Our robotics lab wants a miniature multi-joint snake arm, to show students how a slender arm reaches round obstacles. One person carries it from bench to bench; we need 20 a year.

1. Four powered bending joints, all in one plane, on an arm that stands upright from its base.
2. Joint sections 13 mm in nominal outside diameter. The end piece may reach 15 mm, and wiring may run outside.
3. Any two neighbouring joints together turn the arm through a right angle, to either side.
4. At least 160 mm from the first joint to the tip.
5. 90°/s at every joint.
6. 10 g carried at the tip, beside the arm's own end piece, also with the arm stretched out level.
7. Play of no more than 1° at any joint.
8. The arm holds its pose, with that load, when the power is off.
9. Joint sections are alike and interchangeable, so that we can replace one or build a shorter arm.
10. The end piece takes our screw-in probes (M4, 6 mm of thread). It is at least 25 mm long, so that it can be held while a probe is changed. Supply one ball-ended probe, with a ball under 10 mm.
11. It stands free on a bench, unclamped. Base at most 220 × 140 mm, height upright at most 260 mm, total mass at most 800 g.
12. It runs from our 6 V, 2 A supply through one keyed plug at the base. The controller stands apart and will be built to suit the arm; it isn't part of this request.
13. After switching on, the arm can find its zero without being touched.
14. Use is indoors, dry and at room temperature, in short supervised demonstrations.

## Design

**What a level arm asks of the first joint**

A right angle from two joints means 45° each; I take 46°. The worst static pose then has the first joint at 46°, the second at 44° and everything beyond it level. I estimate 25 g for a section and 16 g for the end link. Their levers about the first hinge are 19, 60 and 105 mm for the sections, 147 mm for the end link and 167 mm for the payload. So J1 needs 9.81 × (0.025 × 0.184 + 0.016 × 0.147 + 0.010 × 0.167) = 0.085 N m. The same sum gives 0.055 for J2, 0.026 for J3 and 0.008 for J4. Interchangeable sections mean that all four get J1's drive. I rate it at 0.11 N m, with a peak of 0.16 set by the controller's current limit.

**Where the motors go**

Four motors in the base could pull eight tendons. At a 5 mm lever J1's tendon carries only 17 N, so strength isn't the trouble. But the tendons of the outer joints must cross the inner ones, and replacing a section means threading the arm again. I put a motor in every section instead, and only wires cross the joints.

The motor is a bought coreless one, 11.9 mm across and 14 mm long, 6 V, 1 W, 1.1 mN m. It needs a 12 mm bore, which leaves a 0.5 mm wall in a 13 mm tube. A countersunk M1.2 head leaves 0.2 mm of straight wall under its cone, so the tube is stainless steel 420, turned and then milled.

**Turning the corner**

The motor lies along the tube and the hinge lies across it. A bevel pair at 1:1 would load the reducer with the whole 0.16 N m, and its backlash depends on how exactly two shafts can be set in a tiny housing. I choose a cam with a constant 3:1: the reducer then gives 0.16 / 3 = 0.053 N m, and play can be lapped out of each pair.

The cam turns on the tube's axis. The hinge stands 3.5 mm to one side; on the axis itself, a peg would pass through the cam's centre and lose its drive. The follower has two ball-ended pegs, 2.5 mm from the hinge and 80° apart, which straddle a rib between two tracks. One peg drives each way. Rib and pegs are lapped together to 0.002 mm a side.

At peak torque a peg carries at least 0.16 / 0.0025 = 64 N, and I estimate up to 100 N with the track's slope. Its worst section, just below the waist, is 1.24 mm thick and 0.84 mm from the ball's centre, so 100 N bends it to 100 × 0.84 / 0.187 = 450 MPa. Contact pressure is harsher: I estimate a mean of up to 2.4 GPa at rated torque. Cam and follower are therefore 16MnCr5, case-hardened where they touch, and greased.

The tube's nose has two 45° bevels, 2.95 mm from the hinge. The follower's collar passes at 3.2 mm, which leaves 0.25 mm at 45° and 0.14 mm at 46°.

**190 to 1 in 15 mm**

At 90°/s the motor should run at several thousand rpm. Four planetary stages of 3.7:1 would do, but at about 3.5 mm each they take 14 mm before the cam's two bearings add 4.5. Each extra millimetre of section also lengthens every lever.

A wobbling gear does it in one stage. A crank tilts a bronze gear by 3°. Its outer 80 teeth roll on a fixed gear of 81, and its inner 56 drive an output gear of 57. The ratio is 80 × 57 / (80 × 57 − 81 × 56) = 190. With the cam that makes 570:1, and 90°/s is 15 × 570 = 8550 rpm. From the gear housing's back to the fixed gear's front the unit is 14.9 mm long, cam bearings included.

Without losses, 0.11 N m asks 0.11 / 570 = 0.19 mN m of the motor. With friction in cam, teeth and bearings I estimate 0.8 of its 1.1.

A disc spring presses the teeth into mesh with about 18 N, which takes up backlash. Its drag also replaces a brake, for which the tube has no room.

Six small ball bearings carry each drive. The cam's front one is the most loaded, at an estimated 155 N against a static rating of 225. One ring of each is pressed and the other slides on, so no pressing force goes through the balls. The hinge turns on two 2 mm bronze bushes in cheeks 1.3 mm thick: the holes' countersinks leave 1.2 mm of that to bear, and 50 N on each is 50 / (2 × 1.2) = 21 MPa.

At 80 sections a year, turning and milling from stock suit all these metal pieces; nothing here repays a mould or die.

**One face for every section**

Each follower, and the base disc, ends in an oblong key with an M1.6 thread. A cap of aluminium 7075 sits on it, and the next tube slips over the cap with a pin and four M1.2 screws. The pitch comes to 45.5 mm. The end cylinder has the same pocket and takes M4 probes in front.

The base is an aluminium plate, 188 × 120 × 10 mm and 0.58 kg. Before an end lifts it resists 0.58 × 9.81 × 0.094 = 0.53 N m, six times J1's static load. In steel it would weigh 1.7 kg.

**Wires past the joints**

Two 0.6 mm leads leave each tube by a slot at its rear. Those of the upper three sections loop over the joint behind and run down the tubes under tape, with slack at every joint. All eight end in one keyed plug on the plate. A small board behind each motor carries a keyed socket.

There is no encoder. The closed ends of the cam's tracks are hard stops just past 46°. The controller homes on them slowly and then counts the motor's commutation ripple. Ten times a second it writes the four counts to a memory that outlasts a power cut.

**Putting it together**

The motor comes first, because its screws go in from inside the gear housing. The disc spring follows, then the crank with the wobble gear and bearings on it. Cam, bearings and output gear go into the fixed gear. Two shims, picked in a trial build, set the cam's height and its end play. The halves close against the spring, and the drive slides into the tube from the rear. The follower drops onto the cam; if the joint is set past +4°, it must be swung in by 10°, because the rib wraps one ball there. Bushes and hinge screws follow.

The arm is built upward from the disc, cap by cap. To replace a section, I free its leads and those that pass it, undo four screws and draw the tube off its cap. The next section comes off its own cap in the same way.

**Check against the brief**

1. Four joints in one plane: met.
2. Tubes 13 mm, end piece 13.5 mm: met.
3. Right angle: met, 92° from two joints.
4. Reach: met, 3 × 45.5 + 47.5 = 184 mm.
5. 90°/s: to be tested. If friction is much worse than I assume, the motor's reserve is gone.
6. 10 g, stretched level: 0.085 of 0.11 N m by calculation; to be tested.
7. Play: I estimate 0.4°, and 0.6° under a reversing load; to be tested.
8. Holding without power: the load drives back 0.085 / 570 = 0.15 mN m, against an estimated drag of 0.4; to be tested.
9. Interchangeable sections: met, though cam and follower stay together as a lapped pair.
10. Probes: sizes met, M4 in a 32 mm end piece, with a 7.9 mm ball. Changing a probe without harm to the pegs is open, as told below.
11. Base 188 × 120 mm and height 233 mm: met. Mass is about 715 g from the volumes: met. Free standing: met.
12. Supply: four motors at about 0.3 A take 1.2 A through one plug: met.
13. Finding zero: to be tested with the controller. All four joints fully bent one way would put the ball into the bench, so the arm must be parked near straight, and its joints homed one at a time. A power cut can leave it bent, and homing from there could also end in the bench, so the controller first straightens the arm by the stored counts. It moves all four joints in proportion: each link's tilt then only shrinks, and none sinks toward the bench. At 90°/s a count is up to 9° old. After the cut the rotor's estimated 0.01 J, against 0.4 − 0.15 = 0.25 mN m, turns it 40 rad more, or 4° at the joint. Even with the other joints 20° off, J1 at its stop leaves the tip about 49 + 45.5 × (cos 46° + cos 66° + cos 86°) + 47.5 × cos 106° = 89 mm above the bench. All this relies on point 8. A joint that was forced by hand, or whose section was changed, has no true count and must first be driven near straight by eye.
14. Dry indoor use: met; the joints are open and have no seals.

The main weakness is a careless hand. There is no overload clutch: 2.5 N on the ball of the straight arm, 180 mm from J1, is 0.45 N m there, or 180 N on a peg, and I expect that to bend it. Changing a probe or lifting the arm by its end can easily do that, so this point stays open: before release, each follower needs a sprung seat for the next section that gives way just above peak torque. A clutch behind the cam wouldn't help at the stops, and thicker pegs alone would leave the cam's front bearing overloaded. Cam and follower are also wearing parts, and they need their grease. How long they keep the play under 1° isn't shown; an endurance run at rated torque has to tell, and if it is too short, the contact needs a larger ball and track.

design.py (build123d, millimetres) builds the pieces and their assembly, and ends with product, the parts list, where each made piece names the folder of its shop programs. Its other words: bodies: what moves as one, the first standing still; joins: how the copies of a body hold; joints: a tree, each at 0 in the pose drawn; flexible: thin and springy; couples: gears, screws, belts and cables; cables: drawn only; order: each copy with the way it comes from, and how far; show: about six seconds of the product at work; yearly: how many are made in a year; spec: the ratings, loads, sizes and flows of such a product; drives: what moves each axis; tools: tool points with their payload; tolerances: datums, sizes and fits that matter, by piece. Part 1 of 2:

FILE: design.py
"""Four-joint cam manipulator of 13 mm: four equal tube modules on a plate, and a load with a ball tip.

A module's frame has z along the tube from its rear end, x toward the hinge side and y along the hinge.
Power goes from the motor through crank, wobble gear, output gear and cam to the pegs of the follower, which carries the next tube.
"""
import math
from collections import namedtuple

from build123d import *


# Axes
HINGE_X, HINGE_Z = 3.5, 40.3
NECK = 5.2  # from the hinge to the next tube; the pitch is 45.5
SWING = 46  # each way from straight
POSE = (46, 45, 44, -45)
CAM_RATIO = 3  # cam angle to joint angle

# Fits, on the diameter, and lead-ins
SLIP = 0.03  # of what is only put together
CLOSE = 0.006  # each made to suit its mate: of what guides the pegs or centres the gears, and of the sliding ring of each ball bearing
GRIP = 0.0007  # of the other ring, as a share of its diameter: this takes at most 0.004 of the 0.005 to 0.01 of radial play
LEAD_IN, LEAD_STEP, EDGE = 0.3, 0.15, 0.1  # a lead-in is 45 degrees, or rises by the step where the wall is thin

# Base plate and disc
PLATE_L, PLATE_W, PLATE_T = 188, 120, 10
PLATE_CORNER, PLATE_EDGE = 5.5, 0.3
RECESS_D, RECESS_DEPTH, RECESS_CHAMFER = 50, 1.5, 1
SPARE_HOLES = ((4, 73, -37), (4, 84, 4), (4, -77, 38), (2.5, -63, 21))  # diameter, x, y
SPARE_CHAMFER = 0.3
DISC_D, DISC_SEAM, DISC_T = 39, 0.2, 5.5
DISC_PCD, DISC_SCREWS = 26, 3
DISC_SCREW_D, DISC_SCREW_L, DISC_SCREW_HEAD, DISC_SCREW_CLEAR, DISC_SCREW_SUNK = 2, 6, 4.48, 2.4, 0.1  # ISO 10642 M2
DISC_TAP_DRILL, DISC_TAP_DEPTH, DISC_DRILL_DEPTH = 1.6, 3.7, 4.2
FLOOR_Z = PLATE_T - RECESS_DEPTH

# M1.2 precision screws, JCIS 10-70 No. 0, and their holes
MINI_D, MINI_PITCH, MINI_HEAD, MINI_DRILL, MINI_CLEAR = 1.2, 0.25, 1.8, 0.95, 1.3
MINI_SUNK, MINI_PAN = 0.05, 0.5
TUBE_SCREW_L, DRIVE_SCREW_L, HINGE_SCREW_L = 2.5, 1.6, 4

# Tube
TUBE_D, TUBE_BORE = 13, 12
TUBE_TIP, BEVEL = 2.3, 2.95  # from the hinge to the tube's tip, and to its two 45 degree faces
BACK_WALL_Z = 35.7
REAR_SLOT_W, REAR_SLOT_L = 7, 13
WINDOW_Z, WINDOW_L, WINDOW_W, WINDOW_R = 29.2, 5, 6.6, 1.1
TUBE_SCREW_Z, TUBE_SCREW_ANGLES = 1.2, (60, 120, 240, 300)
DRIVE_SCREW_Z, DRIVE_SCREW_ANGLES = 33.8, (90, 270)
OIL_HOLE_D, OIL_HOLE_X, OIL_HOLE_Z = 0.7, -1.5, 37.8
PIVOT_D, PIVOT_RECESS_W, PIVOT_RECESS_Y = 2, 2.4, 4.35
CAM_ROOM_D, CAM_ROOM_Z, MOUTH_Z = 10.6, 38.8, 38.6
CHEEK_GAP, CHEEK_FROM, CHEEK_TO, CHEEK_R = 6.1, 1.2, 5.55, 0.8
TONGUE_SLOT_W, TONGUE_SLOT_Z = 3.2, 35.2  # it also clocks the drive
PIVOT_SPOT_D, PIVOT_SPOT_ANGLE = 2.3, 118

# Key face: an oblong key with an M1.6 thread, on every follower and on the base disc
KEY_W, KEY_RUN, KEY_H, KEY_POCKET, KEY_SEAT = 3.2, 2, 1.2, 1.3, 2.1
KEY_SCREW_D, KEY_PITCH, KEY_SCREW_L, KEY_DRILL, KEY_CLEAR, KEY_BORE = 1.6, 0.35, 3, 1.25, 1.8, 3.3
DISC_KEY_TAP, DISC_KEY_DRILL = 3, 4

# Rear cap
CAP_FLANGE, CAP_SPIGOT, CAP_FLAT, CAP_CHAMFER = 0.4, 2.5, 5.5, 0.7
CAP_TAP_DEPTH, CAP_DRILL_DEPTH, CAP_SPARE_DEPTH = 2.45, 2.9, 1.4
PIN_D, PIN_L, PIN_HOLE, PIN_ANGLE = 1.5, 4, 1.55, 90  # a pin on the far side clocks the tube by a notch
PIN_FOOT = TUBE_D / 2 - MINI_SUNK - PIN_L

# Follower with its two pegs, and hinge bushes
COLLAR_D, COLLAR_X, COLLAR_T = 8.8, 1.7, 1.6
COLLAR_Z = NECK - CAP_FLANGE - COLLAR_T
TONGUE_W, TONGUE_IN, TONGUE_OUT, TONGUE_R = 3, 0.9, 1.3, 0.8
BARREL_D, BARREL_FLOAT = 2.8, 0.01  # its ends are ground to suit the cheeks; the whole joint has 0.4 degrees of play
BARREL_L = CHEEK_GAP - BARREL_FLOAT
BUSH_SEAT, BUSH_L = 1.1, 2.5
SEAT_BAND = [-0.005, 0.012]  # the bush's reamed seat, a push fit; follower and tube are paired by gauge pin
PEG_ANGLES, PEG_ARM = (-10, 70), 2.5  # from straight back toward the cam's axis
PEG_BALL, PEG_WAIST_R = 1.48, 0.8
PEG_THROAT, PEG_FLARE = 25, 30  # the ball reaches so many degrees past its equator, to the edge of the cam's rib; then the waist flares

# Open ball bearings: bore, outside, width, and the diameters at which the rings face each other.
# Beside each stand its load at the joint's peak torque and its static rating.
Bearing = namedtuple("Bearing", "bore d w inner outer")
CAM_BEARING = Bearing(4, 9, 2.5, 5.2, 7.5)  # 618/4: 155 of 225 N
HUB_BEARING = Bearing(5, 8, 2, 5.8, 7.2)  # MR85: 80 of 120 N
CRANK_BEARING = Bearing(4, 8, 2, 5, 7)  # MR84, at the crank's foot and in the wobble gear: 50 of 140 N
SWASH_BEARING, FLANGE_D, FLANGE_W = Bearing(3, 6, 2, 3.7, 5.2), 7.2, 0.6  # MF63, flanged: 50 of 74 N
PILOT_BEARING = Bearing(1.5, 4, 1.2, 2.1, 3.3)  # 681X, on the crank's nose: 17 of 33 N

# The shim under the cam sets its height, and the one behind its bearing takes the end play out of the pair.
# Both are picked in a trial build, from 0.05 to 0.35: the drive slides out of the tube, and one screw frees the cam.
SHIM_T, SHIM_RANGE, SHIM_PLAY = 0.2, 0.15, 0.05

# Cam; its heights count from the hinge axis
TRACK_R, TRACK_OVERRUN, TRACK_RUN_OUT = 0.75, 0.3, 12
PEG_PLAY = 0.002  # the pegs straddle the rib between the tracks, and are lapped with it; the outer walls stand clear
TRACK_SPREAD = math.degrees((TRACK_R - PEG_BALL / 2 - PEG_PLAY) / PEG_ARM)
TRACK_ANGLES = (PEG_ANGLES[0] - TRACK_SPREAD, PEG_ANGLES[1] + TRACK_SPREAD)
UNDERCUT_FROM, UNDERCUT_TILT, UNDERCUT_ANGLE = 4, 50, 115  # from this bend on, the outer track leans outward, so that the rib wraps the ball
HOOK_X, HOOK_UP, HOOK_ANGLE = -0.4, 0.5, 10  # a follower that is fitted at such a bend swings in about this point
DISH_R = 2.25  # the face is a torus about the hinge
CAM_D, CAM_BACK, CAM_RIM, CAM_TOP = 10.3, -3.8, -1.8, 0.8
SNAIL_STEP, SNAIL_START, SNAIL_FILLET = 1.075, -170, 1.1  # the outline's radius falls by two steps, then by one
CREST_ANGLE, CREST_FROM, CREST_FOOT = 115, 0.45, -0.6  # the part of the centre post that carries the inner track's end
POST_R = HINGE_X - DISH_R
JOURNAL_D, RELIEF_W, RELIEF_D = CAM_BEARING.bore - CLOSE, 0.5, 3.8
SQUARE, SQUARE_R, SQUARE_L, SQUARE_PLAY = 3.2, 0.8, 0.95, 0.01  # the tail, which drives in the output gear
CAM_SCREW_L, CAM_SCREW_HEAD, CAM_TAP_DEPTH, CAM_DRILL_DEPTH = 3.5, 2.4, 3.4, 4  # JCIS 10-70 No. 0, M1.6

# Crown reducer, 190 to 1; all pitch cones meet in the apex, and the drive's heights count from there
# The wobble gear's outer teeth roll on the fixed gear, and its inner teeth on the output gear.
APEX_Z = 29.7
FIXED_TEETH, WOBBLE_TEETH, INNER_TEETH, OUTPUT_TEETH = 81, 80, 56, 57
GEAR_RATIO = WOBBLE_TEETH * OUTPUT_TEETH / (WOBBLE_TEETH * OUTPUT_TEETH - FIXED_TEETH * INNER_TEETH)
WOBBLE_TILT, PITCH_CONE = 3, 10  # fixed and output gear are hollow by this cone; the wobble gear is domed by the sum
TOOTH_ANGLE, TOOTH_TIP = 60, 0.72  # the tip, as a share of a full vee's height over the pitch cone
OUTER_THIN, INNER_THIN = 0.005, 0.025  # the roots lie deeper by these shares, so that both rings of teeth seat together
GEAR_D, GROOVE_R, GROOVE_FLOOR = 10.2, 4.03, -1.17  # a vee groove parts the two rings
WOBBLE_BACK, WOBBLE_RIM, WOBBLE_HUB_D, FLANGE_ROOM_D = -4.75, -2, 9.4, 7.3
WOBBLE_STEP = WOBBLE_BACK + CRANK_BEARING.w

# Fixed gear, which also holds the cam's two bearings
DRIVE_FRONT = HINGE_Z + CAM_BACK - SHIM_T
FRONT, FRONT_TAPER, TAPER_ANGLE = DRIVE_FRONT - APEX_Z, 0.6, 15
CAM_BEARING_UP, HUB_BEARING_UP, WEB_BORE = FRONT - CAM_BEARING.w, 0.5, 7
SPIGOT_D, SPIGOT_FROM, SPIGOT_TO = 10.6, -0.5, 2.7
LUG_H, LUG_W = 0.7, 2  # one lug clocks the drive in the tube, another the housing on the fixed gear
KEYWAY_FLOOR, KEYWAY_R = 5.15, 0.8
GEAR_SCREW_UP, GEAR_SCREW_SUNK, GEAR_SCREW_ANGLES = 1, 0.15, (0, 180)  # the heads must pass the tube's bore

# Output gear
OUTPUT_D, OUTPUT_BORE, OUTPUT_FACE, OUTPUT_BACK = 7.6, 6.2, -0.3, 0.3
PILOT_UP, PILOT_FLOOR = -0.25, 1.05
HUB_END, SQUARE_FLOOR = CAM_BEARING_UP - SHIM_T, 1.75
CAM_TAIL = APEX_Z + SQUARE_FLOOR + SHIM_RANGE - HINGE_Z

# Crank: it runs in a bearing at each end, and the motor's shaft only turns it, loose in a D-shaped hole
CRANK_FOOT, SKEW_END, NOSE_END = -7.2, -0.6, 0.9
DEE_PLAY, DEE_DEPTH, DEE_DRILL, DEE_DRILL_DEPTH = 0.06, 1.9, 1.15, 2.5

# A disc spring, DIN 2093 C 8, presses crank and wobble gear into mesh with 18 N: it takes up backlash, and yields to run-out.
# At peak torque the teeth lift 0.04 of their 0.23 depth.
SPRING_D, SPRING_BORE, SPRING_T, SPRING_FREE, SPRING_FITTED = 8, 4.2, 0.2, 0.45, 0.4
SPRING_SHIM_D, SPRING_SHIM_T = 6, 0.1  # picked with a depth gauge to give the fitted height

# Gear housing
HOUSING_D, HOUSING_WALL, HOUSING_FLARE = 11.98, 0.6, 0.8
HOUSING_FLOOR = CRANK_FOOT - SPRING_FITTED - SPRING_SHIM_T
HOUSING_BACK = HOUSING_FLOOR - HOUSING_WALL

# Motor and terminal board
MOTOR_D, MOTOR_ROUND, MOTOR_L = 11.9, 0.9, 14
BOSS_D, BOSS_L, BOSS_PLAY, MOTOR_PCD, MOTOR_TAP_DEPTH = 3, 0.9, 0.01, 5.5, 1.6
SHAFT_D, SHAFT_FLAT, SHAFT_L = 1.5, 1.3, 2.8
TAG_D, TAG_Y, TAG_L, TAG_HOLE = 0.6, 3.7, 1.5, 0.8
BOARD_D, BOARD_T, BOARD_GAP = 10.4, 0.8, 0.2
SOCKET_X, SOCKET_L, SOCKET_W, SOCKET_H, WAY_PITCH = 0.6, 4.25, 4, 2.9, 1  # JST SH, side entry
PLUG_L, PLUG_H, PLUG_IN, PLUG_GRIP = 5, 2.8, 3, 0.04  # JST SH, held by friction
BOARD_Z = APEX_Z + HOUSING_BACK - MOTOR_L - BOARD_GAP

# End cylinder and ball stud
LOAD_D, LOAD_L, LOAD_EDGE = 13.5, 32, 0.3
STUD_D, STUD_PITCH, STUD_IN, STUD_TAP = 4, 0.7, 6, 7.5  # M4
STUD_NECK, STUD_COLLAR_D, STUD_COLLAR_L, STUD_COVE, BALL_D, BALL_Z = 1.9, 5, 0.7, 0.5, 7.9, 6.7

# Leads and tapes
WIRE_D, LEAD_BOW = 0.6, 4.5  # each loop bows to the far side, as slack for the backward bend
LEAD_SLACK = 3  # every lead that crosses a joint stands off by so much more, along the hinge
LANE_FIRST, LANE_STEP = 36, 5.4  # where the leads lie on a tube's far side, in degrees from the hinge side
TAPE_T, TAPE_Z, TAPE_W, TAPE_FROM, TAPE_TO = 0.1, 13.2, 6.3, -55, 115
FOOT_TAPE_AT, FOOT_TAPE_W, FOOT_TAPE_SPAN, FOOT_TAPE_H, FOOT_TAPE_TAIL = (9.5, 34), 12, 12, 4, 4.5
BASE_PLUG_AT = (-1, 49)  # behind the first tube

ON_Z = (Align.CENTER, Align.CENTER, Align.MIN)
UNDER_Z = (Align.CENTER, Align.CENTER, Align.MAX)


def grip(d):
    """The interference of a bearing's pressed ring."""
    return round(d * GRIP, 3)


def polar(radius, angle, z=0):
    return Vector(radius * math.cos(math.radians(angle)), radius * math.sin(math.radians(angle)), z)


def radial(radius, z, angles):
    """Places round the z axis whose own z points outward."""
    return [Rot(0, 0, angle) * Pos(radius, 0, z) * Rot(0, 90, 0) for angle in angles]


def section(*points):
    """A half section, as (radius, z) corners, for revolving about z."""
    with BuildSketch(Plane.XZ, mode=Mode.PRIVATE) as sketch:
        Polygon(*points, align=None)
    return sketch.sketch


def ring(bore, outside, z0, z1, edge):
    """The half section of a ring with its four edges broken."""
    with BuildSketch(Plane.XZ, mode=Mode.PRIVATE) as sketch:
        with Locations((bore / 2, z0)):
            Rectangle((outside - bore) / 2, z1 - z0, align=Align.MIN)
        chamfer(sketch.vertices(), edge)
    return sketch.sketch


def key_outline(x, z, play=0):
    """The oblong key, whose screw stands at x."""
    with BuildSketch(Plane.XY.offset(z), mode=Mode.PRIVATE) as sketch:
        with Locations((x + KEY_RUN / 2, 0)):
            SlotCenterToCenter(KEY_RUN, KEY_W - play)
    return sketch.sketch


def key(x, z):
    """The key with its lead-in."""
    with BuildPart(mode=Mode.PRIVATE) as boss:
        extrude(key_outline(x, z, SLIP), KEY_H)
        chamfer(boss.edges().group_by(Axis.Z)[-1], LEAD_IN)
    return boss.part


def mini_countersink(sunk=MINI_SUNK):
    """Clearance hole and seat of an M1.2 countersunk screw in a thin wall, from the wall's face down."""
    cone = (MINI_HEAD - MINI_CLEAR) / 2 + sunk
    with BuildPart(mode=Mode.PRIVATE) as hole:
        revolve(section((0, 0), (MINI_HEAD / 2 + sunk, 0), (MINI_CLEAR / 2, -cone), (MINI_CLEAR / 2, -1), (0, -1)), Axis.Z)
    return hole.part


def plate_outline():
    with BuildSketch(mode=Mode.PRIVATE) as outline:
        Rectangle(PLATE_L, PLATE_W)
        chamfer(outline.vertices(), PLATE_CORNER)
    return outline.sketch


def make_base_plate():
    with BuildPart() as plate:
        extrude(plate_outline(), PLATE_T)
        chamfer(plate.edges().filter_by(Plane.XY), PLATE_EDGE)
        seat_z = FLOOR_Z - DISC_T
        revolve(section((0, seat_z), (DISC_D / 2, seat_z), (DISC_D / 2, FLOOR_Z - DISC_SEAM), (DISC_D / 2 + DISC_SEAM, FLOOR_Z), (RECESS_D / 2, FLOOR_Z),
                        (RECESS_D / 2, PLATE_T - RECESS_CHAMFER), (RECESS_D / 2 + RECESS_CHAMFER, PLATE_T), (0, PLATE_T)), Axis.Z, mode=Mode.SUBTRACT)
        for d, x, y in SPARE_HOLES:
            with Locations((x, y, PLATE_T)):
                CounterSinkHole(d / 2, d / 2 + SPARE_CHAMFER, counter_sink_angle=90)
        with Locations(Rot(180, 0, 0)), PolarLocations(DISC_PCD / 2, DISC_SCREWS):
            CounterSinkHole(DISC_SCREW_CLEAR / 2, DISC_SCREW_HEAD / 2 + DISC_SCREW_SUNK, seat_z, 90)
    return plate.part


def make_base_disc():
    """Its top face is z = 0."""
    with BuildPart() as disc:
        Cylinder((DISC_D - 2 * SLIP) / 2, DISC_T, align=UNDER_Z)
        chamfer(disc.edges().group_by(Axis.Z)[0], LEAD_IN)
        chamfer(disc.edges().group_by(Axis.Z)[-1], DISC_SEAM)
        add(key(0, 0))
        with Locations((0, 0, KEY_H)):
            Hole(KEY_DRILL / 2, DISC_KEY_DRILL)
            Hole(KEY_SCREW_D / 2, DISC_KEY_TAP)
        with Locations((0, 0, -DISC_T)), PolarLocations(DISC_PCD / 2, DISC_SCREWS):
            Cylinder(DISC_TAP_DRILL / 2, DISC_DRILL_DEPTH, align=ON_Z, mode=Mode.SUBTRACT)
            Cylinder(DISC_SCREW_D / 2, DISC_TAP_DEPTH, align=ON_Z, mode=Mode.SUBTRACT)
    return disc.part


def nose_outline():
    """The tube's front as seen along the hinge, from the back wall to the hinge side: (x, z)."""
    tip, slant, out = HINGE_Z + TUBE_TIP, BEVEL * math.sqrt(2), TUBE_D / 2 + 1
    return [(-out, BACK_WALL_Z), (HINGE_X - slant + BACK_WALL_Z - HINGE_Z, BACK_WALL_Z), (HINGE_X - slant + TUBE_TIP, tip),
            (HINGE_X + slant - TUBE_TIP, tip), (out, HINGE_Z + slant + HINGE_X - out)]


def mouth_outline():
    """The opening in the tube's front: the cam's room, less the two cheeks."""
    with BuildSketch(mode=Mode.PRIVATE) as mouth:
        Circle(CAM_ROOM_D / 2)
        with Locations((CHEEK_FROM, 0)):
            Rectangle(TUBE_D, TUBE_D, align=(Align.MIN, Align.CENTER), mode=Mode.SUBTRACT)
        Rectangle(CHEEK_TO, CHEEK_GAP, align=(Align.MIN, Align.CENTER))
        fillet([v for v in mouth.vertices() if v.X > 0], CHEEK_R)
    return mouth.sketch


def notch_outline():
    """The flared notch for the cap's pin, across the tube and along it."""
    half = (PIN_D + SLIP) / 2
    with BuildSketch(mode=Mode.PRIVATE) as notch:
        SlotCenterPoint((0, 0), (0, TUBE_SCREW_Z + EDGE), 2 * half)
        Polygon((-half - LEAD_IN, 0), (half + LEAD_IN, 0), (half, LEAD_IN), (-half, LEAD_IN), align=None)
    return notch.sketch


def make_tube():
    tip = HINGE_Z + TUBE_TIP
    with BuildPart() as tube:
        # The bore is 12 H7; the drive stops on its shoulder.
        revolve(section((TUBE_BORE / 2 + LEAD_STEP, 0), (TUBE_D / 2, 0), (TUBE_D / 2, tip), (0, tip), (0, CAM_ROOM_Z), (CAM_ROOM_D / 2, CAM_ROOM_Z),
                        (CAM_ROOM_D / 2, DRIVE_FRONT), (TUBE_BORE / 2, DRIVE_FRONT), (TUBE_BORE / 2, LEAD_IN)), Axis.Z)
        nose = nose_outline()
        extrude(section(*nose, (nose[-1][0], tip + 1), (nose[0][0], tip + 1)), TUBE_D, both=True, mode=Mode.SUBTRACT)
        extrude(Pos(0, 0, MOUTH_Z) * mouth_outline(), tip - MOUTH_Z, mode=Mode.SUBTRACT)
        with BuildSketch(Plane.YZ):
            with Locations((0, tip)):
                Trapezoid(CHEEK_GAP + 2 * LEAD_IN, LEAD_IN, 45, rotation=180, align=(Align.CENTER, Align.MIN))
        extrude(amount=CHEEK_TO, mode=Mode.SUBTRACT)
        with BuildSketch(Plane.YZ):
            with Locations((0, TONGUE_SLOT_Z)):
                RectangleRounded(TONGUE_SLOT_W, TUBE_D, WINDOW_R, align=(Align.CENTER, Align.MIN))
        extrude(amount=TUBE_D, mode=Mode.SUBTRACT)
        with BuildSketch(Plane.YZ):
            RectangleRounded(REAR_SLOT_W, 2 * REAR_SLOT_L, WINDOW_R)
            with Locations((0, WINDOW_Z)):
                RectangleRounded(WINDOW_W, WINDOW_L, WINDOW_R)
        extrude(amount=TUBE_D, both=True, mode=Mode.SUBTRACT)
        for side in (1, -1):
            with BuildSketch(Plane.XZ.offset(side * PIVOT_RECESS_Y)):
                SlotCenterPoint((HINGE_X + PIVOT_RECESS_W / 2, HINGE_Z), (HINGE_X, HINGE_Z), PIVOT_RECESS_W)
            extrude(amount=side * TUBE_D / 2, mode=Mode.SUBTRACT)
        with BuildSketch(Plane.XZ):
            with Locations((HINGE_X, HINGE_Z)):
                Circle(PIVOT_D / 2)
            with Locations((OIL_HOLE_X, OIL_HOLE_Z)):
                Circle(OIL_HOLE_D / 2)
        extrude(amount=TUBE_D, both=True, mode=Mode.SUBTRACT)
        with Locations((HINGE_X, 0, 0)), Locations(*radial(PIVOT_RECESS_Y, HINGE_Z, (90, 270))):
            CounterSinkHole(PIVOT_D / 2, PIVOT_SPOT_D / 2, 1, PIVOT_SPOT_ANGLE)
        extrude(Rot(0, 0, PIN_ANGLE) * (Plane.YZ * notch_outline()), TUBE_D, mode=Mode.SUBTRACT)
        with Locations(*radial(TUBE_D / 2, TUBE_SCREW_Z, TUBE_SCREW_ANGLES), *radial(TUBE_D / 2, DRIVE_SCREW_Z, DRIVE_SCREW_ANGLES)):
            add(mini_countersink(), mode=Mode.SUBTRACT)
    return tube.part


def make_rear_cap():
    """Its rear face is z = 0."""
    spigot, top = (TUBE_BORE - SLIP) / 2, CAP_FLANGE + CAP_SPIGOT
    with BuildPart() as cap:
        revolve(section((KEY_CLEAR / 2, 0), (TUBE_D / 2, 0), (TUBE_D / 2, CAP_FLANGE), (spigot, CAP_FLANGE), (spigot, top - LEAD_IN), (spigot - LEAD_IN, top),
                        (KEY_BORE / 2, top), (KEY_BORE / 2, KEY_SEAT), (KEY_CLEAR / 2, KEY_SEAT)), Axis.Z)
        extrude(section((CAP_CHAMFER - CAP_FLAT, 0), (-CAP_FLAT, CAP_CHAMFER), (-CAP_FLAT, top), (-TUBE_D, top), (-TUBE_D, 0)), TUBE_D, both=True, mode=Mode.SUBTRACT)
        extrude(key_outline(0, 0), KEY_POCKET, mode=Mode.SUBTRACT)
        with Locations(*radial(spigot, CAP_FLANGE + TUBE_SCREW_Z, TUBE_SCREW_ANGLES)):
            Hole(MINI_DRILL / 2, CAP_DRILL_DEPTH)
            Hole(MINI_D / 2, CAP_TAP_DEPTH)
        with Locations(*radial(spigot, CAP_FLANGE + TUBE_SCREW_Z, [0])):
            Hole(MINI_DRILL / 2, CAP_SPARE_DEPTH)
        with Locations(*radial(spigot, CAP_FLANGE + TUBE_SCREW_Z, [PIN_ANGLE])):
            Hole(PIN_HOLE / 2, spigot - PIN_FOOT)
    return cap.part


def peg_place(angle):
    """A peg's frame: on the hinge, with z along the peg."""
    return Rot(0, 180 + angle, 0)


def peg_section():
    """Half of a peg, as radius and distance from the hinge: a ball on a waist that flares into the barrel."""
    ball, centre, slope = PEG_BALL / 2, Vector(0, PEG_ARM), polar(1, PEG_FLARE)
    throat, waist = centre + polar(ball, -PEG_THROAT), centre + polar(ball + PEG_WAIST_R, -PEG_THROAT)
    flare = waist - slope * PEG_WAIST_R
    root = slope * flare.dot(slope)
    with BuildSketch(mode=Mode.PRIVATE) as half:
        with BuildLine():
            Polyline((0, PEG_ARM + ball), (0, root.Y), root, flare)
            ThreePointArc(flare, waist - Vector(PEG_WAIST_R, 0), throat)
            ThreePointArc(throat, (ball, PEG_ARM), (0, PEG_ARM + ball))
        make_face()
    return half.sketch


def tongue_outline():
    """The neck between the follower's barrel and its collar, in x and z."""
    with BuildSketch(mode=Mode.PRIVATE) as tongue:
        Circle(BARREL_D / 2)
        with Locations((-TONGUE_IN, 0)):
            Rectangle(TONGUE_IN + TONGUE_OUT, COLLAR_Z, align=Align.MIN)
        with Locations((0, COLLAR_Z)):
            Rectangle(2 * (TONGUE_OUT + TONGUE_R) + 0.2, COLLAR_T / 2, align=(Align.CENTER, Align.MIN))
        fillet([v for v in tongue.vertices() if abs(v.X) < BARREL_D / 2 and v.Y > 0], TONGUE_R)
    return tongue.sketch


def make_follower():
    """Its origin is the middle of the hinge."""
    with BuildPart() as follower:
        Cylinder(BARREL_D / 2, BARREL_L, rotation=(90, 0, 0))
        chamfer(follower.edges().filter_by(GeomType.CIRCLE), EDGE)
        extrude(Plane.XZ * tongue_outline(), TONGUE_W / 2, both=True)
        with Locations((COLLAR_X - HINGE_X, 0, COLLAR_Z)):
            Cylinder(COLLAR_D / 2, COLLAR_T, align=ON_Z)
        add(key(-HINGE_X, COLLAR_Z + COLLAR_T))
        for place in map(peg_place, PEG_ANGLES):
            revolve(place * (Plane.XZ * peg_section()), Axis.Z.located(place))
        with Locations((-HINGE_X, 0, COLLAR_Z)):
            Cylinder(KEY_SCREW_D / 2, COLLAR_T + KEY_H, align=ON_Z, mode=Mode.SUBTRACT)
        with Locations(*radial(BARREL_L / 2, 0, (90, 270))):
            CounterBoreHole(MINI_D / 2, PIVOT_D / 2, BUSH_SEAT, BARREL_L / 2)
    return follower.part


def make_hinge_bush():
    outside = (PIVOT_D - CLOSE) / 2
    with BuildPart() as bush:
        revolve(section((0, 0), (outside - LEAD_STEP, 0), (outside, LEAD_IN), (outside, BUSH_L), (0, BUSH_L)), Axis.Z)
        Hole(MINI_CLEAR / 2)
    return bush.part


def peg_centre(peg, bend):
    """Where a peg's ball lies on the cam when the joint is bent by so many degrees."""
    angle = math.radians(peg + bend)
    return polar(HINGE_X - PEG_ARM * math.sin(angle), CAM_RATIO * bend, -PEG_ARM * math.cos(angle))


def track_ends(peg):
    """Closed ends are the joint's stops; the inner track runs out over the crest."""
    return -SWING - TRACK_OVERRUN, SWING + (TRACK_OVERRUN if peg == TRACK_ANGLES[0] else TRACK_RUN_OUT)


def track_opening(peg, bend):
    """The way that a track is open: upward, and outward where the rib overhangs the outer peg."""
    tilt = math.radians(UNDERCUT_TILT if peg == TRACK_ANGLES[0] and bend > UNDERCUT_FROM else 0)
    return polar(math.sin(tilt), UNDERCUT_ANGLE, math.cos(tilt))


def track_section(peg, bend):
    """The section across a track: the envelope of the ball below, open above."""
    centre, opening = peg_centre(peg, bend), track_opening(peg, bend)
    ahead = peg_centre(peg, bend + 0.01) - peg_centre(peg, bend - 0.01)
    level = Vector(ahead.X, ahead.Y)
    across, up = ahead.cross(opening).normalized(), (opening - ahead * opening.dot(level) / ahead.dot(level)).normalized()
    balls = [peg_centre(peg, bend + k / 5) for k in range(-60, 61)]
    left, right = centre - across * TRACK_R, centre + across * TRACK_R
    floor = []
    for angle in range(150, 0, -30):
        point = centre + across * TRACK_R * math.cos(math.radians(angle))
        reach = [((ball - point).dot(up), TRACK_R ** 2 - (ball - point).cross(up).length ** 2) for ball in balls]
        floor.append(point + up * min(height - math.sqrt(square) for height, square in reach if square > 0))
    rim = [p + up * (PEG_ARM - centre.Z) for p in (right, left)]
    bottom = Edge.make_spline([left, *floor, right], [up * -TRACK_R / 2, up * TRACK_R / 2], parameters=list(range(7)), scale=False)
    return Wire([bottom, Edge.make_line(right, rim[0]), Edge.make_line(*rim), Edge.make_line(rim[1], left)])


def track(peg, sections=47):
    start, end = track_ends(peg)
    return Solid.make_loft([track_section(peg, start + (end - start) * k / (sections - 1)) for k in range(sections)])


def track_end():
    """The round end of a track, a hair wider than the track."""
    radius = TRACK_R + 0.02
    with BuildPart(mode=Mode.PRIVATE) as end:
        Sphere(radius)
        Cylinder(radius, 2 * PEG_ARM, align=ON_Z)
    return end.part


def snail_outline():
    """The cam's outline, three tangent arcs: it falls away with the outer track, which keeps it inside the tube's bevel."""
    radius = CAM_D / 2
    with BuildSketch(mode=Mode.PRIVATE) as snail:
        with BuildLine():
            rim = CenterArc((0, 0), radius, SNAIL_START, -90 - SNAIL_START)
            CenterArc((0, -SNAIL_STEP), radius - SNAIL_STEP, -90, 180)
            heel = CenterArc((0, SNAIL_STEP / 2), radius - 2.5 * SNAIL_STEP, 90, 115)
            step = Line(heel @ 1, rim @ 0)
        make_face()
        fillet(snail.vertices().sort_by_distance(step @ 0)[0], SNAIL_FILLET)
    return snail.sketch


def square_outline(play=0):
    with BuildSketch(mode=Mode.PRIVATE) as square:
        RectangleRounded(SQUARE - play, SQUARE - play, SQUARE_R)
    return square.sketch


def make_cam():
    """Cam and output shaft in one; z = 0 is level with the hinge."""
    journal, relief = JOURNAL_D / 2, CAM_BACK - RELIEF_W
    with BuildPart() as cam:
        extrude(Pos(0, 0, CAM_BACK) * snail_outline(), CAM_TOP - CAM_BACK)
        with BuildSketch(Plane.XZ):
            with Locations((HINGE_X, 0)):
                Circle(DISH_R)
                Rectangle(2 * DISH_R, DISH_R, align=(Align.CENTER, Align.MIN))
            with Locations((HINGE_X, CAM_RIM)):
                Rectangle(HINGE_X, DISH_R - CAM_RIM, align=Align.MIN)
        revolve(axis=Axis.Z, mode=Mode.SUBTRACT)
        with Locations(Rot(0, 0, CREST_ANGLE) * Pos(CREST_FROM, 0, CREST_FOOT)):
            Box(CAM_D, CAM_D, CAM_D, align=(Align.MAX, Align.CENTER, Align.MIN), mode=Mode.SUBTRACT)
        outer, inner = TRACK_ANGLES
        closed = [(peg, track_ends(peg)[k]) for peg, k in ((outer, 0), (outer, 1), (inner, 0))]
        with Locations(*[Plane(peg_centre(*end), z_dir=track_opening(*end)) for end in closed]):
            add(track_end(), mode=Mode.SUBTRACT)
        for peg in TRACK_ANGLES:
            add(track(peg), mode=Mode.SUBTRACT)
        revolve(section((0, CAM_TAIL), (journal - LEAD_IN, CAM_TAIL), (journal, CAM_TAIL + LEAD_IN), (journal, relief), (RELIEF_D / 2, relief),
                        (RELIEF_D / 2, CAM_BACK), (0, CAM_BACK)), Axis.Z)
        with BuildSketch(Plane.XY.offset(CAM_TAIL)):
            Circle(JOURNAL_D)
            add(square_outline(SQUARE_PLAY), mode=Mode.SUBTRACT)
        extrude(amount=SQUARE_L, mode=Mode.SUBTRACT)
        with Locations((0, 0, CAM_TAIL)):
            Cylinder(KEY_DRILL / 2, CAM_DRILL_DEPTH, align=ON_Z, mode=Mode.SUBTRACT)
            Cylinder(KEY_SCREW_D / 2, CAM_TAP_DEPTH, align=ON_Z, mode=Mode.SUBTRACT)
    return cam.part


Crown = namedtuple("Crown", "teeth root tip flank")


def crown(teeth, cone, thin):
    """A ring of vee teeth that point up: how far its roots and tips fall for each mm of radius, and how far a flank leans."""
    pitch, vee = math.tan(math.radians(cone)), math.tan(math.radians(TOOTH_ANGLE / 2))
    flank = vee / math.sqrt(1 - (vee * pitch) ** 2)
    height = math.pi / (2 * teeth * flank)
    return Crown(teeth, pitch + height * (1 + thin), pitch - height * TOOTH_TIP, flank)


FIXED_CROWN, WOBBLE_CROWN = crown(FIXED_TEETH, -PITCH_CONE, OUTER_THIN), crown(WOBBLE_TEETH, PITCH_CONE + WOBBLE_TILT, OUTER_THIN)
OUTPUT_CROWN, INNER_CROWN = crown(OUTPUT_TEETH, -PITCH_CONE, INNER_THIN), crown(INNER_TEETH, PITCH_CONE + WOBBLE_TILT, INNER_THIN)


def tooth_gap(teeth, inner, outer, up=1):
    """One vee gap along x, between two radii; its root runs toward the apex."""
    ends = []
    for x in (inner, outer):
        root, top = -x * teeth.root, 0.01 - x * teeth.tip
        half = (top - root) * teeth.flank
        ends.append(Wire.make_polygon([(x, 0, up * root), (x, half, up * top), (x, -half, up * top)]))
    return Solid.make_loft(ends, ruled=True)


def rim_round_lug(width, foot):
    """What is cut off a rim to leave one lug on the hinge side, with a lead-in at both edges."""
    with BuildPart(mode=Mode.PRIVATE) as rim:
        with Locations((0, 0, foot)):
            Cylinder(TUBE_D / 2, LUG_H, align=ON_Z)
        with BuildSketch(Plane.YZ) as lug:
            with Locations((0, foot)):
                Rectangle(width - SLIP, LUG_H, align=(Align.CENTER, Align.MIN))
            chamfer(lug.vertices().group_by(Axis.Y)[-1], LEAD_IN)
        extrude(amount=TUBE_D, mode=Mode.SUBTRACT)
    return rim.part


def taper(length):
    return length * math.tan(math.radians(TAPER_ANGLE))


def make_fixed_gear():
    """Its origin is the apex; the teeth face the motor."""
    rim, spigot, outside = GEAR_D / 2, (SPIGOT_D - CLOSE) / 2, (TUBE_BORE - CLOSE) / 2
    aft, fore, web, tip = (HUB_BEARING.d + CLOSE) / 2, (CAM_BEARING.d - grip(CAM_BEARING.d)) / 2, HUB_BEARING_UP + HUB_BEARING.w, FIXED_CROWN.tip
    with BuildPart() as gear:
        revolve(section((aft + LEAD_IN, (aft + LEAD_IN) * tip), (rim, rim * tip), (rim, SPIGOT_FROM), (spigot, SPIGOT_FROM + LEAD_IN), (spigot, SPIGOT_TO), (outside, SPIGOT_TO),
                        (outside, FRONT - FRONT_TAPER), (outside - taper(FRONT_TAPER + LUG_H), FRONT + LUG_H), (CAM_ROOM_D / 2, FRONT + LUG_H), (CAM_ROOM_D / 2, FRONT),
                        (fore + LEAD_STEP, FRONT), (fore, FRONT - LEAD_IN), (fore, CAM_BEARING_UP), (WEB_BORE / 2, CAM_BEARING_UP), (WEB_BORE / 2, web), (aft, web),
                        (aft, (aft + LEAD_IN) * tip + LEAD_IN)), Axis.Z)
        add(rim_round_lug(TONGUE_SLOT_W, FRONT), mode=Mode.SUBTRACT)
        with BuildSketch(Plane.YZ.offset(KEYWAY_FLOOR)):
            with Locations((0, SPIGOT_TO - KEYWAY_R)):
                RectangleRounded(LUG_W, LUG_H + 2 * KEYWAY_R, KEYWAY_R, align=(Align.CENTER, Align.MIN))
        extrude(amount=TUBE_D, mode=Mode.SUBTRACT)
        with Locations(*radial(outside, GEAR_SCREW_UP, GEAR_SCREW_ANGLES), *radial(outside, DRIVE_SCREW_Z - APEX_Z, DRIVE_SCREW_ANGLES)):
            Hole(MINI_D / 2, outside / 2)
        with PolarLocations(0, FIXED_TEETH):
            add(tooth_gap(FIXED_CROWN, aft - EDGE, rim + EDGE, up=-1), mode=Mode.SUBTRACT)
    return gear.part


def make_wobble_gear():
    """Its origin is the apex; a tooth of each ring lies along x."""
    rim, hub, aft, fore = GEAR_D / 2, WOBBLE_HUB_D / 2, (CRANK_BEARING.d - grip(CRANK_BEARING.d)) / 2, (SWASH_BEARING.d - grip(SWASH_BEARING.d)) / 2
    vee = -GROOVE_FLOOR * math.tan(math.radians(TOOTH_ANGLE / 2))
    with BuildPart() as gear:
        revolve(section((fore, -fore * INNER_CROWN.tip), (GROOVE_R, -GROOVE_R * INNER_CROWN.tip), (GROOVE_R, -GROOVE_R * WOBBLE_CROWN.tip), (rim, -rim * WOBBLE_CROWN.tip),
                        (rim, WOBBLE_RIM), (hub, WOBBLE_RIM - (rim - hub)), (hub, WOBBLE_BACK + EDGE), (hub - EDGE, WOBBLE_BACK), (aft + LEAD_STEP, WOBBLE_BACK),
                        (aft, WOBBLE_BACK + LEAD_IN), (aft, WOBBLE_STEP), (FLANGE_ROOM_D / 2, WOBBLE_STEP), (FLANGE_ROOM_D / 2, WOBBLE_STEP + FLANGE_W),
                        (fore + LEAD_STEP, WOBBLE_STEP + FLANGE_W), (fore, WOBBLE_STEP + FLANGE_W + LEAD_STEP)), Axis.Z)
        revolve(section((GROOVE_R, GROOVE_FLOOR), (GROOVE_R + vee, 0), (GROOVE_R - vee, 0)), Axis.Z, mode=Mode.SUBTRACT)
        for teeth, inner, outer in ((INNER_CROWN, fore - EDGE, GROOVE_R), (WOBBLE_CROWN, GROOVE_R, rim + EDGE)):
            with PolarLocations(0, teeth.teeth, 180 / teeth.teeth):
                add(tooth_gap(teeth, inner, outer), mode=Mode.SUBTRACT)
    return gear.part


def make_output_gear():
    """Its origin is the apex; the teeth face the motor, and the hub takes the cam's journal and square."""
    inner, rim, hub, pilot, bore = OUTPUT_BORE / 2, OUTPUT_D / 2, (HUB_BEARING.bore + grip(HUB_BEARING.bore)) / 2, (PILOT_BEARING.d + CLOSE) / 2, CAM_BEARING.bore / 2
    tip, mouth = OUTPUT_CROWN.tip, SQUARE_FLOOR + SQUARE_L
    with BuildPart() as gear:
        revolve(section((0, PILOT_FLOOR), (pilot, PILOT_FLOOR), (pilot, OUTPUT_FACE + LEAD_IN), (pilot + LEAD_STEP, OUTPUT_FACE), (inner, OUTPUT_FACE), (inner, inner * tip),
                        (rim, rim * tip), (rim, OUTPUT_BACK), (HUB_BEARING.inner / 2, HUB_BEARING_UP), (hub, HUB_BEARING_UP),
                        (hub, HUB_END - LEAD_IN), (hub - LEAD_STEP, HUB_END), (bore + EDGE, HUB_END), (bore, HUB_END - LEAD_IN), (bore, mouth), (0, mouth)), Axis.Z)
        extrude(Pos(0, 0, SQUARE_FLOOR) * square_outline(), SQUARE_L, mode=Mode.SUBTRACT)
        with Locations(Pos(0, 0, PILOT_FLOOR) * Rot(180, 0, 0)):
            CounterSinkHole(KEY_CLEAR / 2, CAM_SCREW_HEAD / 2 + MINI_SUNK, SQUARE_L, 90)
        with PolarLocations(0, OUTPUT_TEETH):
            add(tooth_gap(OUTPUT_CROWN, inner - EDGE, rim + EDGE, up=-1), mode=Mode.SUBTRACT)
    return gear.part


def dee_outline(play=0):
    """The motor's shaft with its flat."""
    with BuildSketch(mode=Mode.PRIVATE) as dee:
        Circle((SHAFT_D + play) / 2)
        with Locations((SHAFT_FLAT - SHAFT_D / 2 + play / 2, 0)):
            Rectangle(SHAFT_D, 2 * SHAFT_D, align=(Align.MIN, Align.CENTER), mode=Mode.SUBTRACT)
    return dee.sketch


def skew_profile():
    """The two skewed journals, from the collar forward, as radius and height on the wobble gear's axis."""
    aft, fore, step = (CRANK_BEARING.bore - CLOSE) / 2, (SWASH_BEARING.bore - CLOSE) / 2, WOBBLE_STEP - EDGE
    return [(aft, WOBBLE_BACK), (aft, step - LEAD_IN), (aft - LEAD_STEP, step), (fore, step), (fore, SKEW_END - LEAD_IN), (fore - 1.5 * LEAD_STEP, SKEW_END + LEAD_IN / 2)]


def make_crank():
    """Its origin is the apex, where the skewed axis crosses the straight one."""
    journal, collar, nose = (CRANK_BEARING.bore + grip(CRANK_BEARING.bore)) / 2, CRANK_BEARING.inner / 2, (PILOT_BEARING.bore + grip(PILOT_BEARING.bore)) / 2
    shoulder, skew = CRANK_FOOT + CRANK_BEARING.w, skew_profile()
    with BuildPart() as crank:
        revolve(section((0, CRANK_FOOT), (journal - LEAD_STEP, CRANK_FOOT), (journal, CRANK_FOOT + LEAD_IN), (journal, shoulder), (collar, shoulder), (collar, SKEW_END),
                        (PILOT_BEARING.inner / 2, SKEW_END), (PILOT_BEARING.inner / 2, PILOT_UP), (nose, PILOT_UP), (nose, NOSE_END - LEAD_IN), (nose - LEAD_STEP, NOSE_END), (0, NOSE_END)), Axis.Z)
        tilt = Rot(0, -WOBBLE_TILT, 0)
        revolve(tilt * section(*skew, (2 * collar, skew[-1][1]), (2 * collar, WOBBLE_BACK)), Axis.Z.located(tilt), mode=Mode.SUBTRACT)
        with Locations(Pos(0, 0, CRANK_FOOT) * Rot(180, 0, 0)):
            CounterSinkHole(DEE_DRILL / 2, SHAFT_D / 2 + LEAD_IN, DEE_DRILL_DEPTH, 90)
        extrude(Pos(0, 0, CRANK_FOOT) * dee_outline(DEE_PLAY), DEE_DEPTH, mode=Mode.SUBTRACT)
    return crank.part


def motor_screw_places(z):
    return [Pos(side * MOTOR_PCD / 2, 0, z) for side in (1, -1)]


def make_gear_housing():
    """Its origin is the apex; the motor is piloted in its floor and screwed to it."""
    outside, bore, seat, step = HOUSING_D / 2, SPIGOT_D / 2, (CRANK_BEARING.d + CLOSE) / 2, CRANK_FOOT + CRANK_BEARING.w
    with BuildPart() as housing:
        revolve(section((BOSS_D / 2, HOUSING_FLOOR), (BOSS_D / 2, HOUSING_BACK + EDGE), (BOSS_D / 2 + EDGE, HOUSING_BACK), (outside - EDGE, HOUSING_BACK), (outside, HOUSING_BACK + EDGE),
                        (outside, SPIGOT_TO + LUG_H), (bore + taper(HOUSING_FLARE + LUG_H), SPIGOT_TO + LUG_H), (bore, SPIGOT_TO - HOUSING_FLARE), (bore, step),
                        (seat + LEAD_IN, step), (seat, step - LEAD_IN), (seat, HOUSING_FLOOR)), Axis.Z)
        add(rim_round_lug(LUG_W, SPIGOT_TO), mode=Mode.SUBTRACT)
        with Locations(*motor_screw_places(HOUSING_FLOOR)):
            add(mini_countersink(), mode=Mode.SUBTRACT)
        with Locations(*radial(outside, GEAR_SCREW_UP, GEAR_SCREW_ANGLES)):
            add(mini_countersink(GEAR_SCREW_SUNK), mode=Mode.SUBTRACT)
    return housing.part


def make_terminal_board():
    with BuildPart() as board:
        Cylinder(BOARD_D / 2, BOARD_T, align=ON_Z)
        with Locations((0, TAG_Y), (0, -TAG_Y)):
            Hole(TAG_HOLE / 2)
    return board.part


def make_end_cylinder():
    with BuildPart() as load:
        Cylinder(LOAD_D / 2, LOAD_L, align=ON_Z)
        chamfer(load.edges().filter_by(GeomType.CIRCLE), LOAD_EDGE)
        with Locations((0, 0, LOAD_L)):
            CounterBoreHole(KEY_CLEAR / 2, KEY_BORE / 2, LOAD_L - KEY_SEAT)
            Hole(STUD_D / 2, STUD_TAP)
        extrude(key_outline(0, 0), KEY_POCKET, mode=Mode.SUBTRACT)
    return load.part


def stud_section():
    """Half of the ball stud, as radius and height over the cylinder's face."""
    with BuildSketch(mode=Mode.PRIVATE) as half:
        with Locations((0, -STUD_IN)):
            Rectangle(STUD_D / 2, STUD_IN + BALL_Z, align=Align.MIN)
        chamfer(half.vertices().group_by(Axis.Y)[0].sort_by(Axis.X)[-1], 0.5)
        with Locations((0, STUD_NECK + STUD_COLLAR_L / 2)):
            RectangleRounded(STUD_COLLAR_D, STUD_COLLAR_L, 0.25)
        with Locations((0, BALL_Z)):
            Circle(BALL_D / 2)
        offset(amount=STUD_COVE)
        offset(amount=-STUD_COVE)
        split(bisect_by=Plane.YZ)
    return half.sketch


def make_ball_stud():
    with BuildPart() as stud:
        revolve(Plane.XZ * stud_section(), Axis.Z)
    return stud.part


# Bought pieces


def make_motor():
    with BuildPart() as motor:
        Cylinder(MOTOR_D / 2, MOTOR_L, align=UNDER_Z)
        fillet(motor.edges().group_by(Axis.Z)[0], MOTOR_ROUND)
        Cylinder((BOSS_D - BOSS_PLAY) / 2, BOSS_L, align=ON_Z)
        chamfer(motor.edges().group_by(Axis.Z)[-1], LEAD_IN)
        with Locations((0, TAG_Y, -MOTOR_L), (0, -TAG_Y, -MOTOR_L)):
            Cylinder(TAG_D / 2, TAG_L, align=UNDER_Z)
        with Locations((0, 0, -MOTOR_L)):
            Cylinder(2, BOARD_GAP, align=UNDER_Z)
        with Locations((0, 0, BOSS_L)):
            Hole((SHAFT_D + SLIP) / 2, MOTOR_L)
        with Locations(*motor_screw_places(0)):
            Hole(MINI_D / 2, MOTOR_TAP_DEPTH)
    return motor.part


def make_motor_shaft():
    with BuildPart() as shaft:
        with Locations((0, 0, BOSS_L)):
            Cylinder(SHAFT_D / 2, MOTOR_L - SLIP, align=UNDER_Z)
        extrude(Pos(0, 0, BOSS_L) * dee_outline(), SHAFT_L - BOSS_L)
        chamfer(shaft.edges().group_by(Axis.Z)[-1], EDGE)
    return shaft.part


def inner_ring(bearing):
    with BuildPart() as inner:
        revolve(ring(bearing.bore, bearing.inner, 0, bearing.w, EDGE), Axis.Z)
    return inner.part


def outer_ring(bearing):
    with BuildPart() as outer:
        revolve(ring(bearing.outer, bearing.d, 0, bearing.w, EDGE), Axis.Z)
        revolve(ring(bearing.inner + CLOSE, bearing.outer + 0.4, 0.2 * bearing.w, 0.8 * bearing.w, EDGE), Axis.Z)
    return outer.part


def make_inner_ring():
    return inner_ring(CRANK_BEARING)


def make_outer_ring():
    return outer_ring(CRANK_BEARING)


def make_cam_inner_ring():
    return inner_ring(CAM_BEARING)


def make_cam_outer_ring():
    return outer_ring(CAM_BEARING)


def make_hub_inner_ring():
    return inner_ring(HUB_BEARING)


def make_hub_outer_ring():
    return outer_ring(HUB_BEARING)


def make_swash_inner_ring():
    return inner_ring(SWASH_BEARING)


def make_swash_outer_ring():
    with BuildPart() as outer:
        add(outer_ring(SWASH_BEARING))
        revolve(ring(SWASH_BEARING.outer, FLANGE_D, 0, FLANGE_W, EDGE), Axis.Z)
    return outer.part


def make_pilot_inner_ring():
    return inner_ring(PILOT_BEARING)


def make_pilot_outer_ring():
    return outer_ring(PILOT_BEARING)


def make_shim():
    with BuildPart() as shim:
        Cylinder(CAM_BEARING.inner / 2, SHIM_T, align=ON_Z)
        Hole((CAM_BEARING.bore + SHIM_PLAY) / 2)
    return shim.part


def make_spring_shim():
    with BuildPart() as shim:
        Cylinder(SPRING_SHIM_D / 2, SPRING_SHIM_T, align=ON_Z)
        Hole((BOSS_D + SHIM_PLAY) / 2)
    return shim.part


def make_disc_spring():
    """At its free height: the rim reaches into the bearing's outer ring by as much as it is pressed."""
    inner, outer = SPRING_BORE / 2, (SPRING_D - SLIP) / 2
    with BuildPart() as spring:
        revolve(section((inner, 0), (outer, SPRING_FREE - SPRING_T), (outer, SPRING_FREE), (inner, SPRING_T)), Axis.Z)
    return spring.part


def make_key_pin():
    with BuildPart() as pin:
        Cylinder(PIN_D / 2, PIN_L, align=ON_Z)
        chamfer(pin.edges().filter_by(GeomType.CIRCLE), PIN_D / 10)
    return pin.part


def cross_recess():
    with BuildPart(mode=Mode.PRIVATE) as recess:
        with PolarLocations(0, 2, 0, 180):
            add(extrude(section((-0.6, 0), (0.6, 0), (0.2, -0.45), (-0.2, -0.45)), 0.15, both=True, mode=Mode.PRIVATE))
    return recess.part


def countersunk(d, head, length):
    cone, tip = (head - d) / 2, d / 10
    return section((0, 0), (head / 2, 0), (d / 2, -cone), (d / 2, tip - length), (d / 2 - tip, -length), (0, -length))


def make_tube_screw():
    with BuildPart() as screw:
        revolve(countersunk(MINI_D, MINI_HEAD, TUBE_SCREW_L), Axis.Z)
        add(cross_recess(), mode=Mode.SUBTRACT)
    return screw.part


def make_drive_screw():
    with BuildPart() as screw:
        revolve(countersunk(MINI_D, MINI_HEAD, DRIVE_SCREW_L), Axis.Z)
        add(cross_recess(), mode=Mode.SUBTRACT)
    return screw.part


def make_cam_screw():
    with BuildPart() as screw:
        revolve(countersunk(KEY_SCREW_D, CAM_SCREW_HEAD, CAM_SCREW_L), Axis.Z)
        add(cross_recess(), mode=Mode.SUBTRACT)
    return screw.part


def hexagon(across):
    with BuildSketch(mode=Mode.PRIVATE) as sketch:
        RegularPolygon(across / 2, 6, major_radius=False)
    return sketch.sketch


def make_hinge_screw():
    with BuildPart() as screw:
        Cylinder(MINI_HEAD / 2, MINI_PAN, align=ON_Z)
        fillet(screw.edges().group_by(Axis.Z)[-1], 0.2)
        Cylinder(MINI_D / 2, HINGE_SCREW_L, align=UNDER_Z)
        chamfer(screw.edges().group_by(Axis.Z)[0], MINI_D / 10)
        with Locations((0, 0, MINI_PAN)):
            add(cross_recess(), mode=Mode.SUBTRACT)
    return screw.part

def make_key_screw():
    """ISO 4762 M1.6."""
    with BuildPart() as screw:
        Cylinder(1.5, KEY_SCREW_D, align=ON_Z)
        chamfer(screw.edges().group_by(Axis.Z)[-1], 0.15)
        Cylinder(KEY_SCREW_D / 2, KEY_SCREW_L, align=UNDER_Z)
        chamfer(screw.edges().group_by(Axis.Z)[0], 0.19)
        extrude(Pos(0, 0, KEY_SCREW_D) * hexagon(1.5), -0.88, mode=Mode.SUBTRACT)
    return screw.part


def make_disc_screw():
    with BuildPart() as screw:
        revolve(countersunk(DISC_SCREW_D, DISC_SCREW_HEAD, DISC_SCREW_L), Axis.Z)
        extrude(hexagon(1.3), -0.88, mode=Mode.SUBTRACT)
    return screw.part


def plug_body(ways, sill=0.5, grip=0):
    """A JST SH housing that points to -x from its shoulder: nose, key rib and grip."""
    with BuildPart(mode=Mode.PRIVATE) as plug:
        with Locations((0, 0, sill)):
            Box(PLUG_IN, (ways + 1) * WAY_PITCH + grip, 1.8, align=(Align.MAX, Align.CENTER, Align.MIN))
            Box(PLUG_IN, WAY_PITCH / 2, 2.05, align=(Align.MAX, Align.CENTER, Align.MIN))
        Box(PLUG_L - PLUG_IN, (ways + 2) * WAY_PITCH, PLUG_H, align=(Align.MIN, Align.CENTER, Align.MIN))
    return plug.part


def make_motor_socket():
    """Its mouth is x = 0."""
    with BuildPart() as socket:
        Box(SOCKET_L, SOCKET_W, SOCKET_H, align=(Align.MAX, Align.CENTER, Align.MIN))
        add(plug_body(2), mode=Mode.SUBTRACT)
    return socket.part


def make_motor_plug():
    return plug_body(2, grip=PLUG_GRIP)


def make_base_plug():
    return plug_body(8, sill=0)


def make_lead_tape():
    """Stuck round the tube's hinge side, with a hump over the leads."""
    low, high = TUBE_D / 2, TUBE_D / 2 + WIRE_D + 0.06
    rise, fall = LANE_FIRST - LANE_STEP, LANE_FIRST + 6 * LANE_STEP
    runs = ((low, TAPE_FROM, rise - 18), (high, rise, fall), (low, fall + 18, TAPE_TO))
    with BuildPart() as tape:
        with BuildSketch():
            with BuildLine():
                sides = [[CenterArc((0, 0), radius + t, a, b - a) for radius, a, b in runs] for t in (0, TAPE_T)]
                for arcs in sides:
                    for before, after in zip(arcs, arcs[1:]):
                        Line(before @ 1, after @ 0)
                Line(sides[0][0] @ 0, sides[1][0] @ 0)
                Line(sides[0][-1] @ 1, sides[1][-1] @ 1)
            make_face()
        extrude(amount=TAPE_W)
    return tape.part


def make_foot_tape():
    """A tent of clear tape over the leads on the plate."""
    half, end = FOOT_TAPE_SPAN / 2, FOOT_TAPE_SPAN / 2 + FOOT_TAPE_TAIL
    with BuildPart() as tape:
        with BuildSketch(Plane.XZ):
            with BuildLine():
                for t in (0, TAPE_T):
                    foot, crown = half + t / 2, half - FOOT_TAPE_H + t / 2
                    FilletPolyline((-end, t), (-foot, t), (-crown, FOOT_TAPE_H + t), (crown, FOOT_TAPE_H + t), (foot, t), (end, t), radius=FOOT_TAPE_H)
                for x in (-end, end):
                    Line((x, 0), (x, TAPE_T))
            make_face()
        extrude(amount=FOOT_TAPE_W / 2, both=True)
    return tape.part


# Frames: of the four tubes and the load, of the followers, and, at the apex, of each drive and what turns in it
TUBES, FOLLOWERS, DRIVES, CAMS, CRANKS, WOBBLES = [Pos(0, 0, FLOOR_Z + CAP_FLANGE)], [], [], [], [], []
for bend in POSE:
    frame, cam_angle = TUBES[-1], -CAM_RATIO * bend
    crank_angle = GEAR_RATIO * cam_angle
    FOLLOWERS.append(frame * Pos(HINGE_X, 0, HINGE_Z) * Rot(0, bend, 0))
    DRIVES.append(frame * Pos(0, 0, APEX_Z))
    CAMS.append(DRIVES[-1] * Rot(0, 0, cam_angle))
    CRANKS.append(DRIVES[-1] * Rot(0, 0, crank_angle))
    WOBBLES.append(CRANKS[-1] * Rot(0, -WOBBLE_TILT, 0) * Rot(0, 0, -crank_angle * FIXED_TEETH / WOBBLE_TEETH))
    TUBES.append(FOLLOWERS[-1] * Pos(-HINGE_X, 0, NECK))
MODULES = TUBES[:4]
KEY_FACES = [frame * Pos(0, 0, -CAP_FLANGE) for frame in TUBES]
KEY_PINS = [frame * place for frame in MODULES for place in radial(PIN_FOOT, TUBE_SCREW_Z, [PIN_ANGLE])]
BOARDS = [frame * Pos(0, 0, BOARD_Z) * Rot(180, 0, 0) for frame in MODULES]
SOCKETS = [frame * Pos(SOCKET_X + SOCKET_L / 2, 0, BOARD_T) for frame in BOARDS]
CRANK_BEARINGS = [place for crank, wobble in zip(CRANKS, WOBBLES) for place in (crank * Pos(0, 0, CRANK_FOOT), wobble * Pos(0, 0, WOBBLE_BACK))]
BUSHES = [frame * place for frame in FOLLOWERS for place in radial(BARREL_L / 2 - BUSH_SEAT, 0, (90, 270))]
TUBE_SCREWS = [frame * place for frame in MODULES for place in radial(TUBE_D / 2 - MINI_SUNK, TUBE_SCREW_Z, TUBE_SCREW_ANGLES)]
DRIVE_SCREWS = [frame * place for frame in DRIVES for place in (
    *motor_screw_places(HOUSING_FLOOR - MINI_SUNK), *radial(HOUSING_D / 2 - GEAR_SCREW_SUNK, GEAR_SCREW_UP, GEAR_SCREW_ANGLES),
    *radial(TUBE_D / 2 - MINI_SUNK, DRIVE_SCREW_Z - APEX_Z, DRIVE_SCREW_ANGLES))]
CAM_SCREWS = [frame * Pos(0, 0, PILOT_FLOOR + MINI_SUNK) * Rot(180, 0, 0) for frame in CAMS]
SHIMS = [frame * Pos(0, 0, z) for frame in CAMS for z in (FRONT, HUB_END)]

if __name__ == "__main__":
    def copies(piece, places, z=0):
        return [place * Pos(0, 0, z) * piece for place in places]
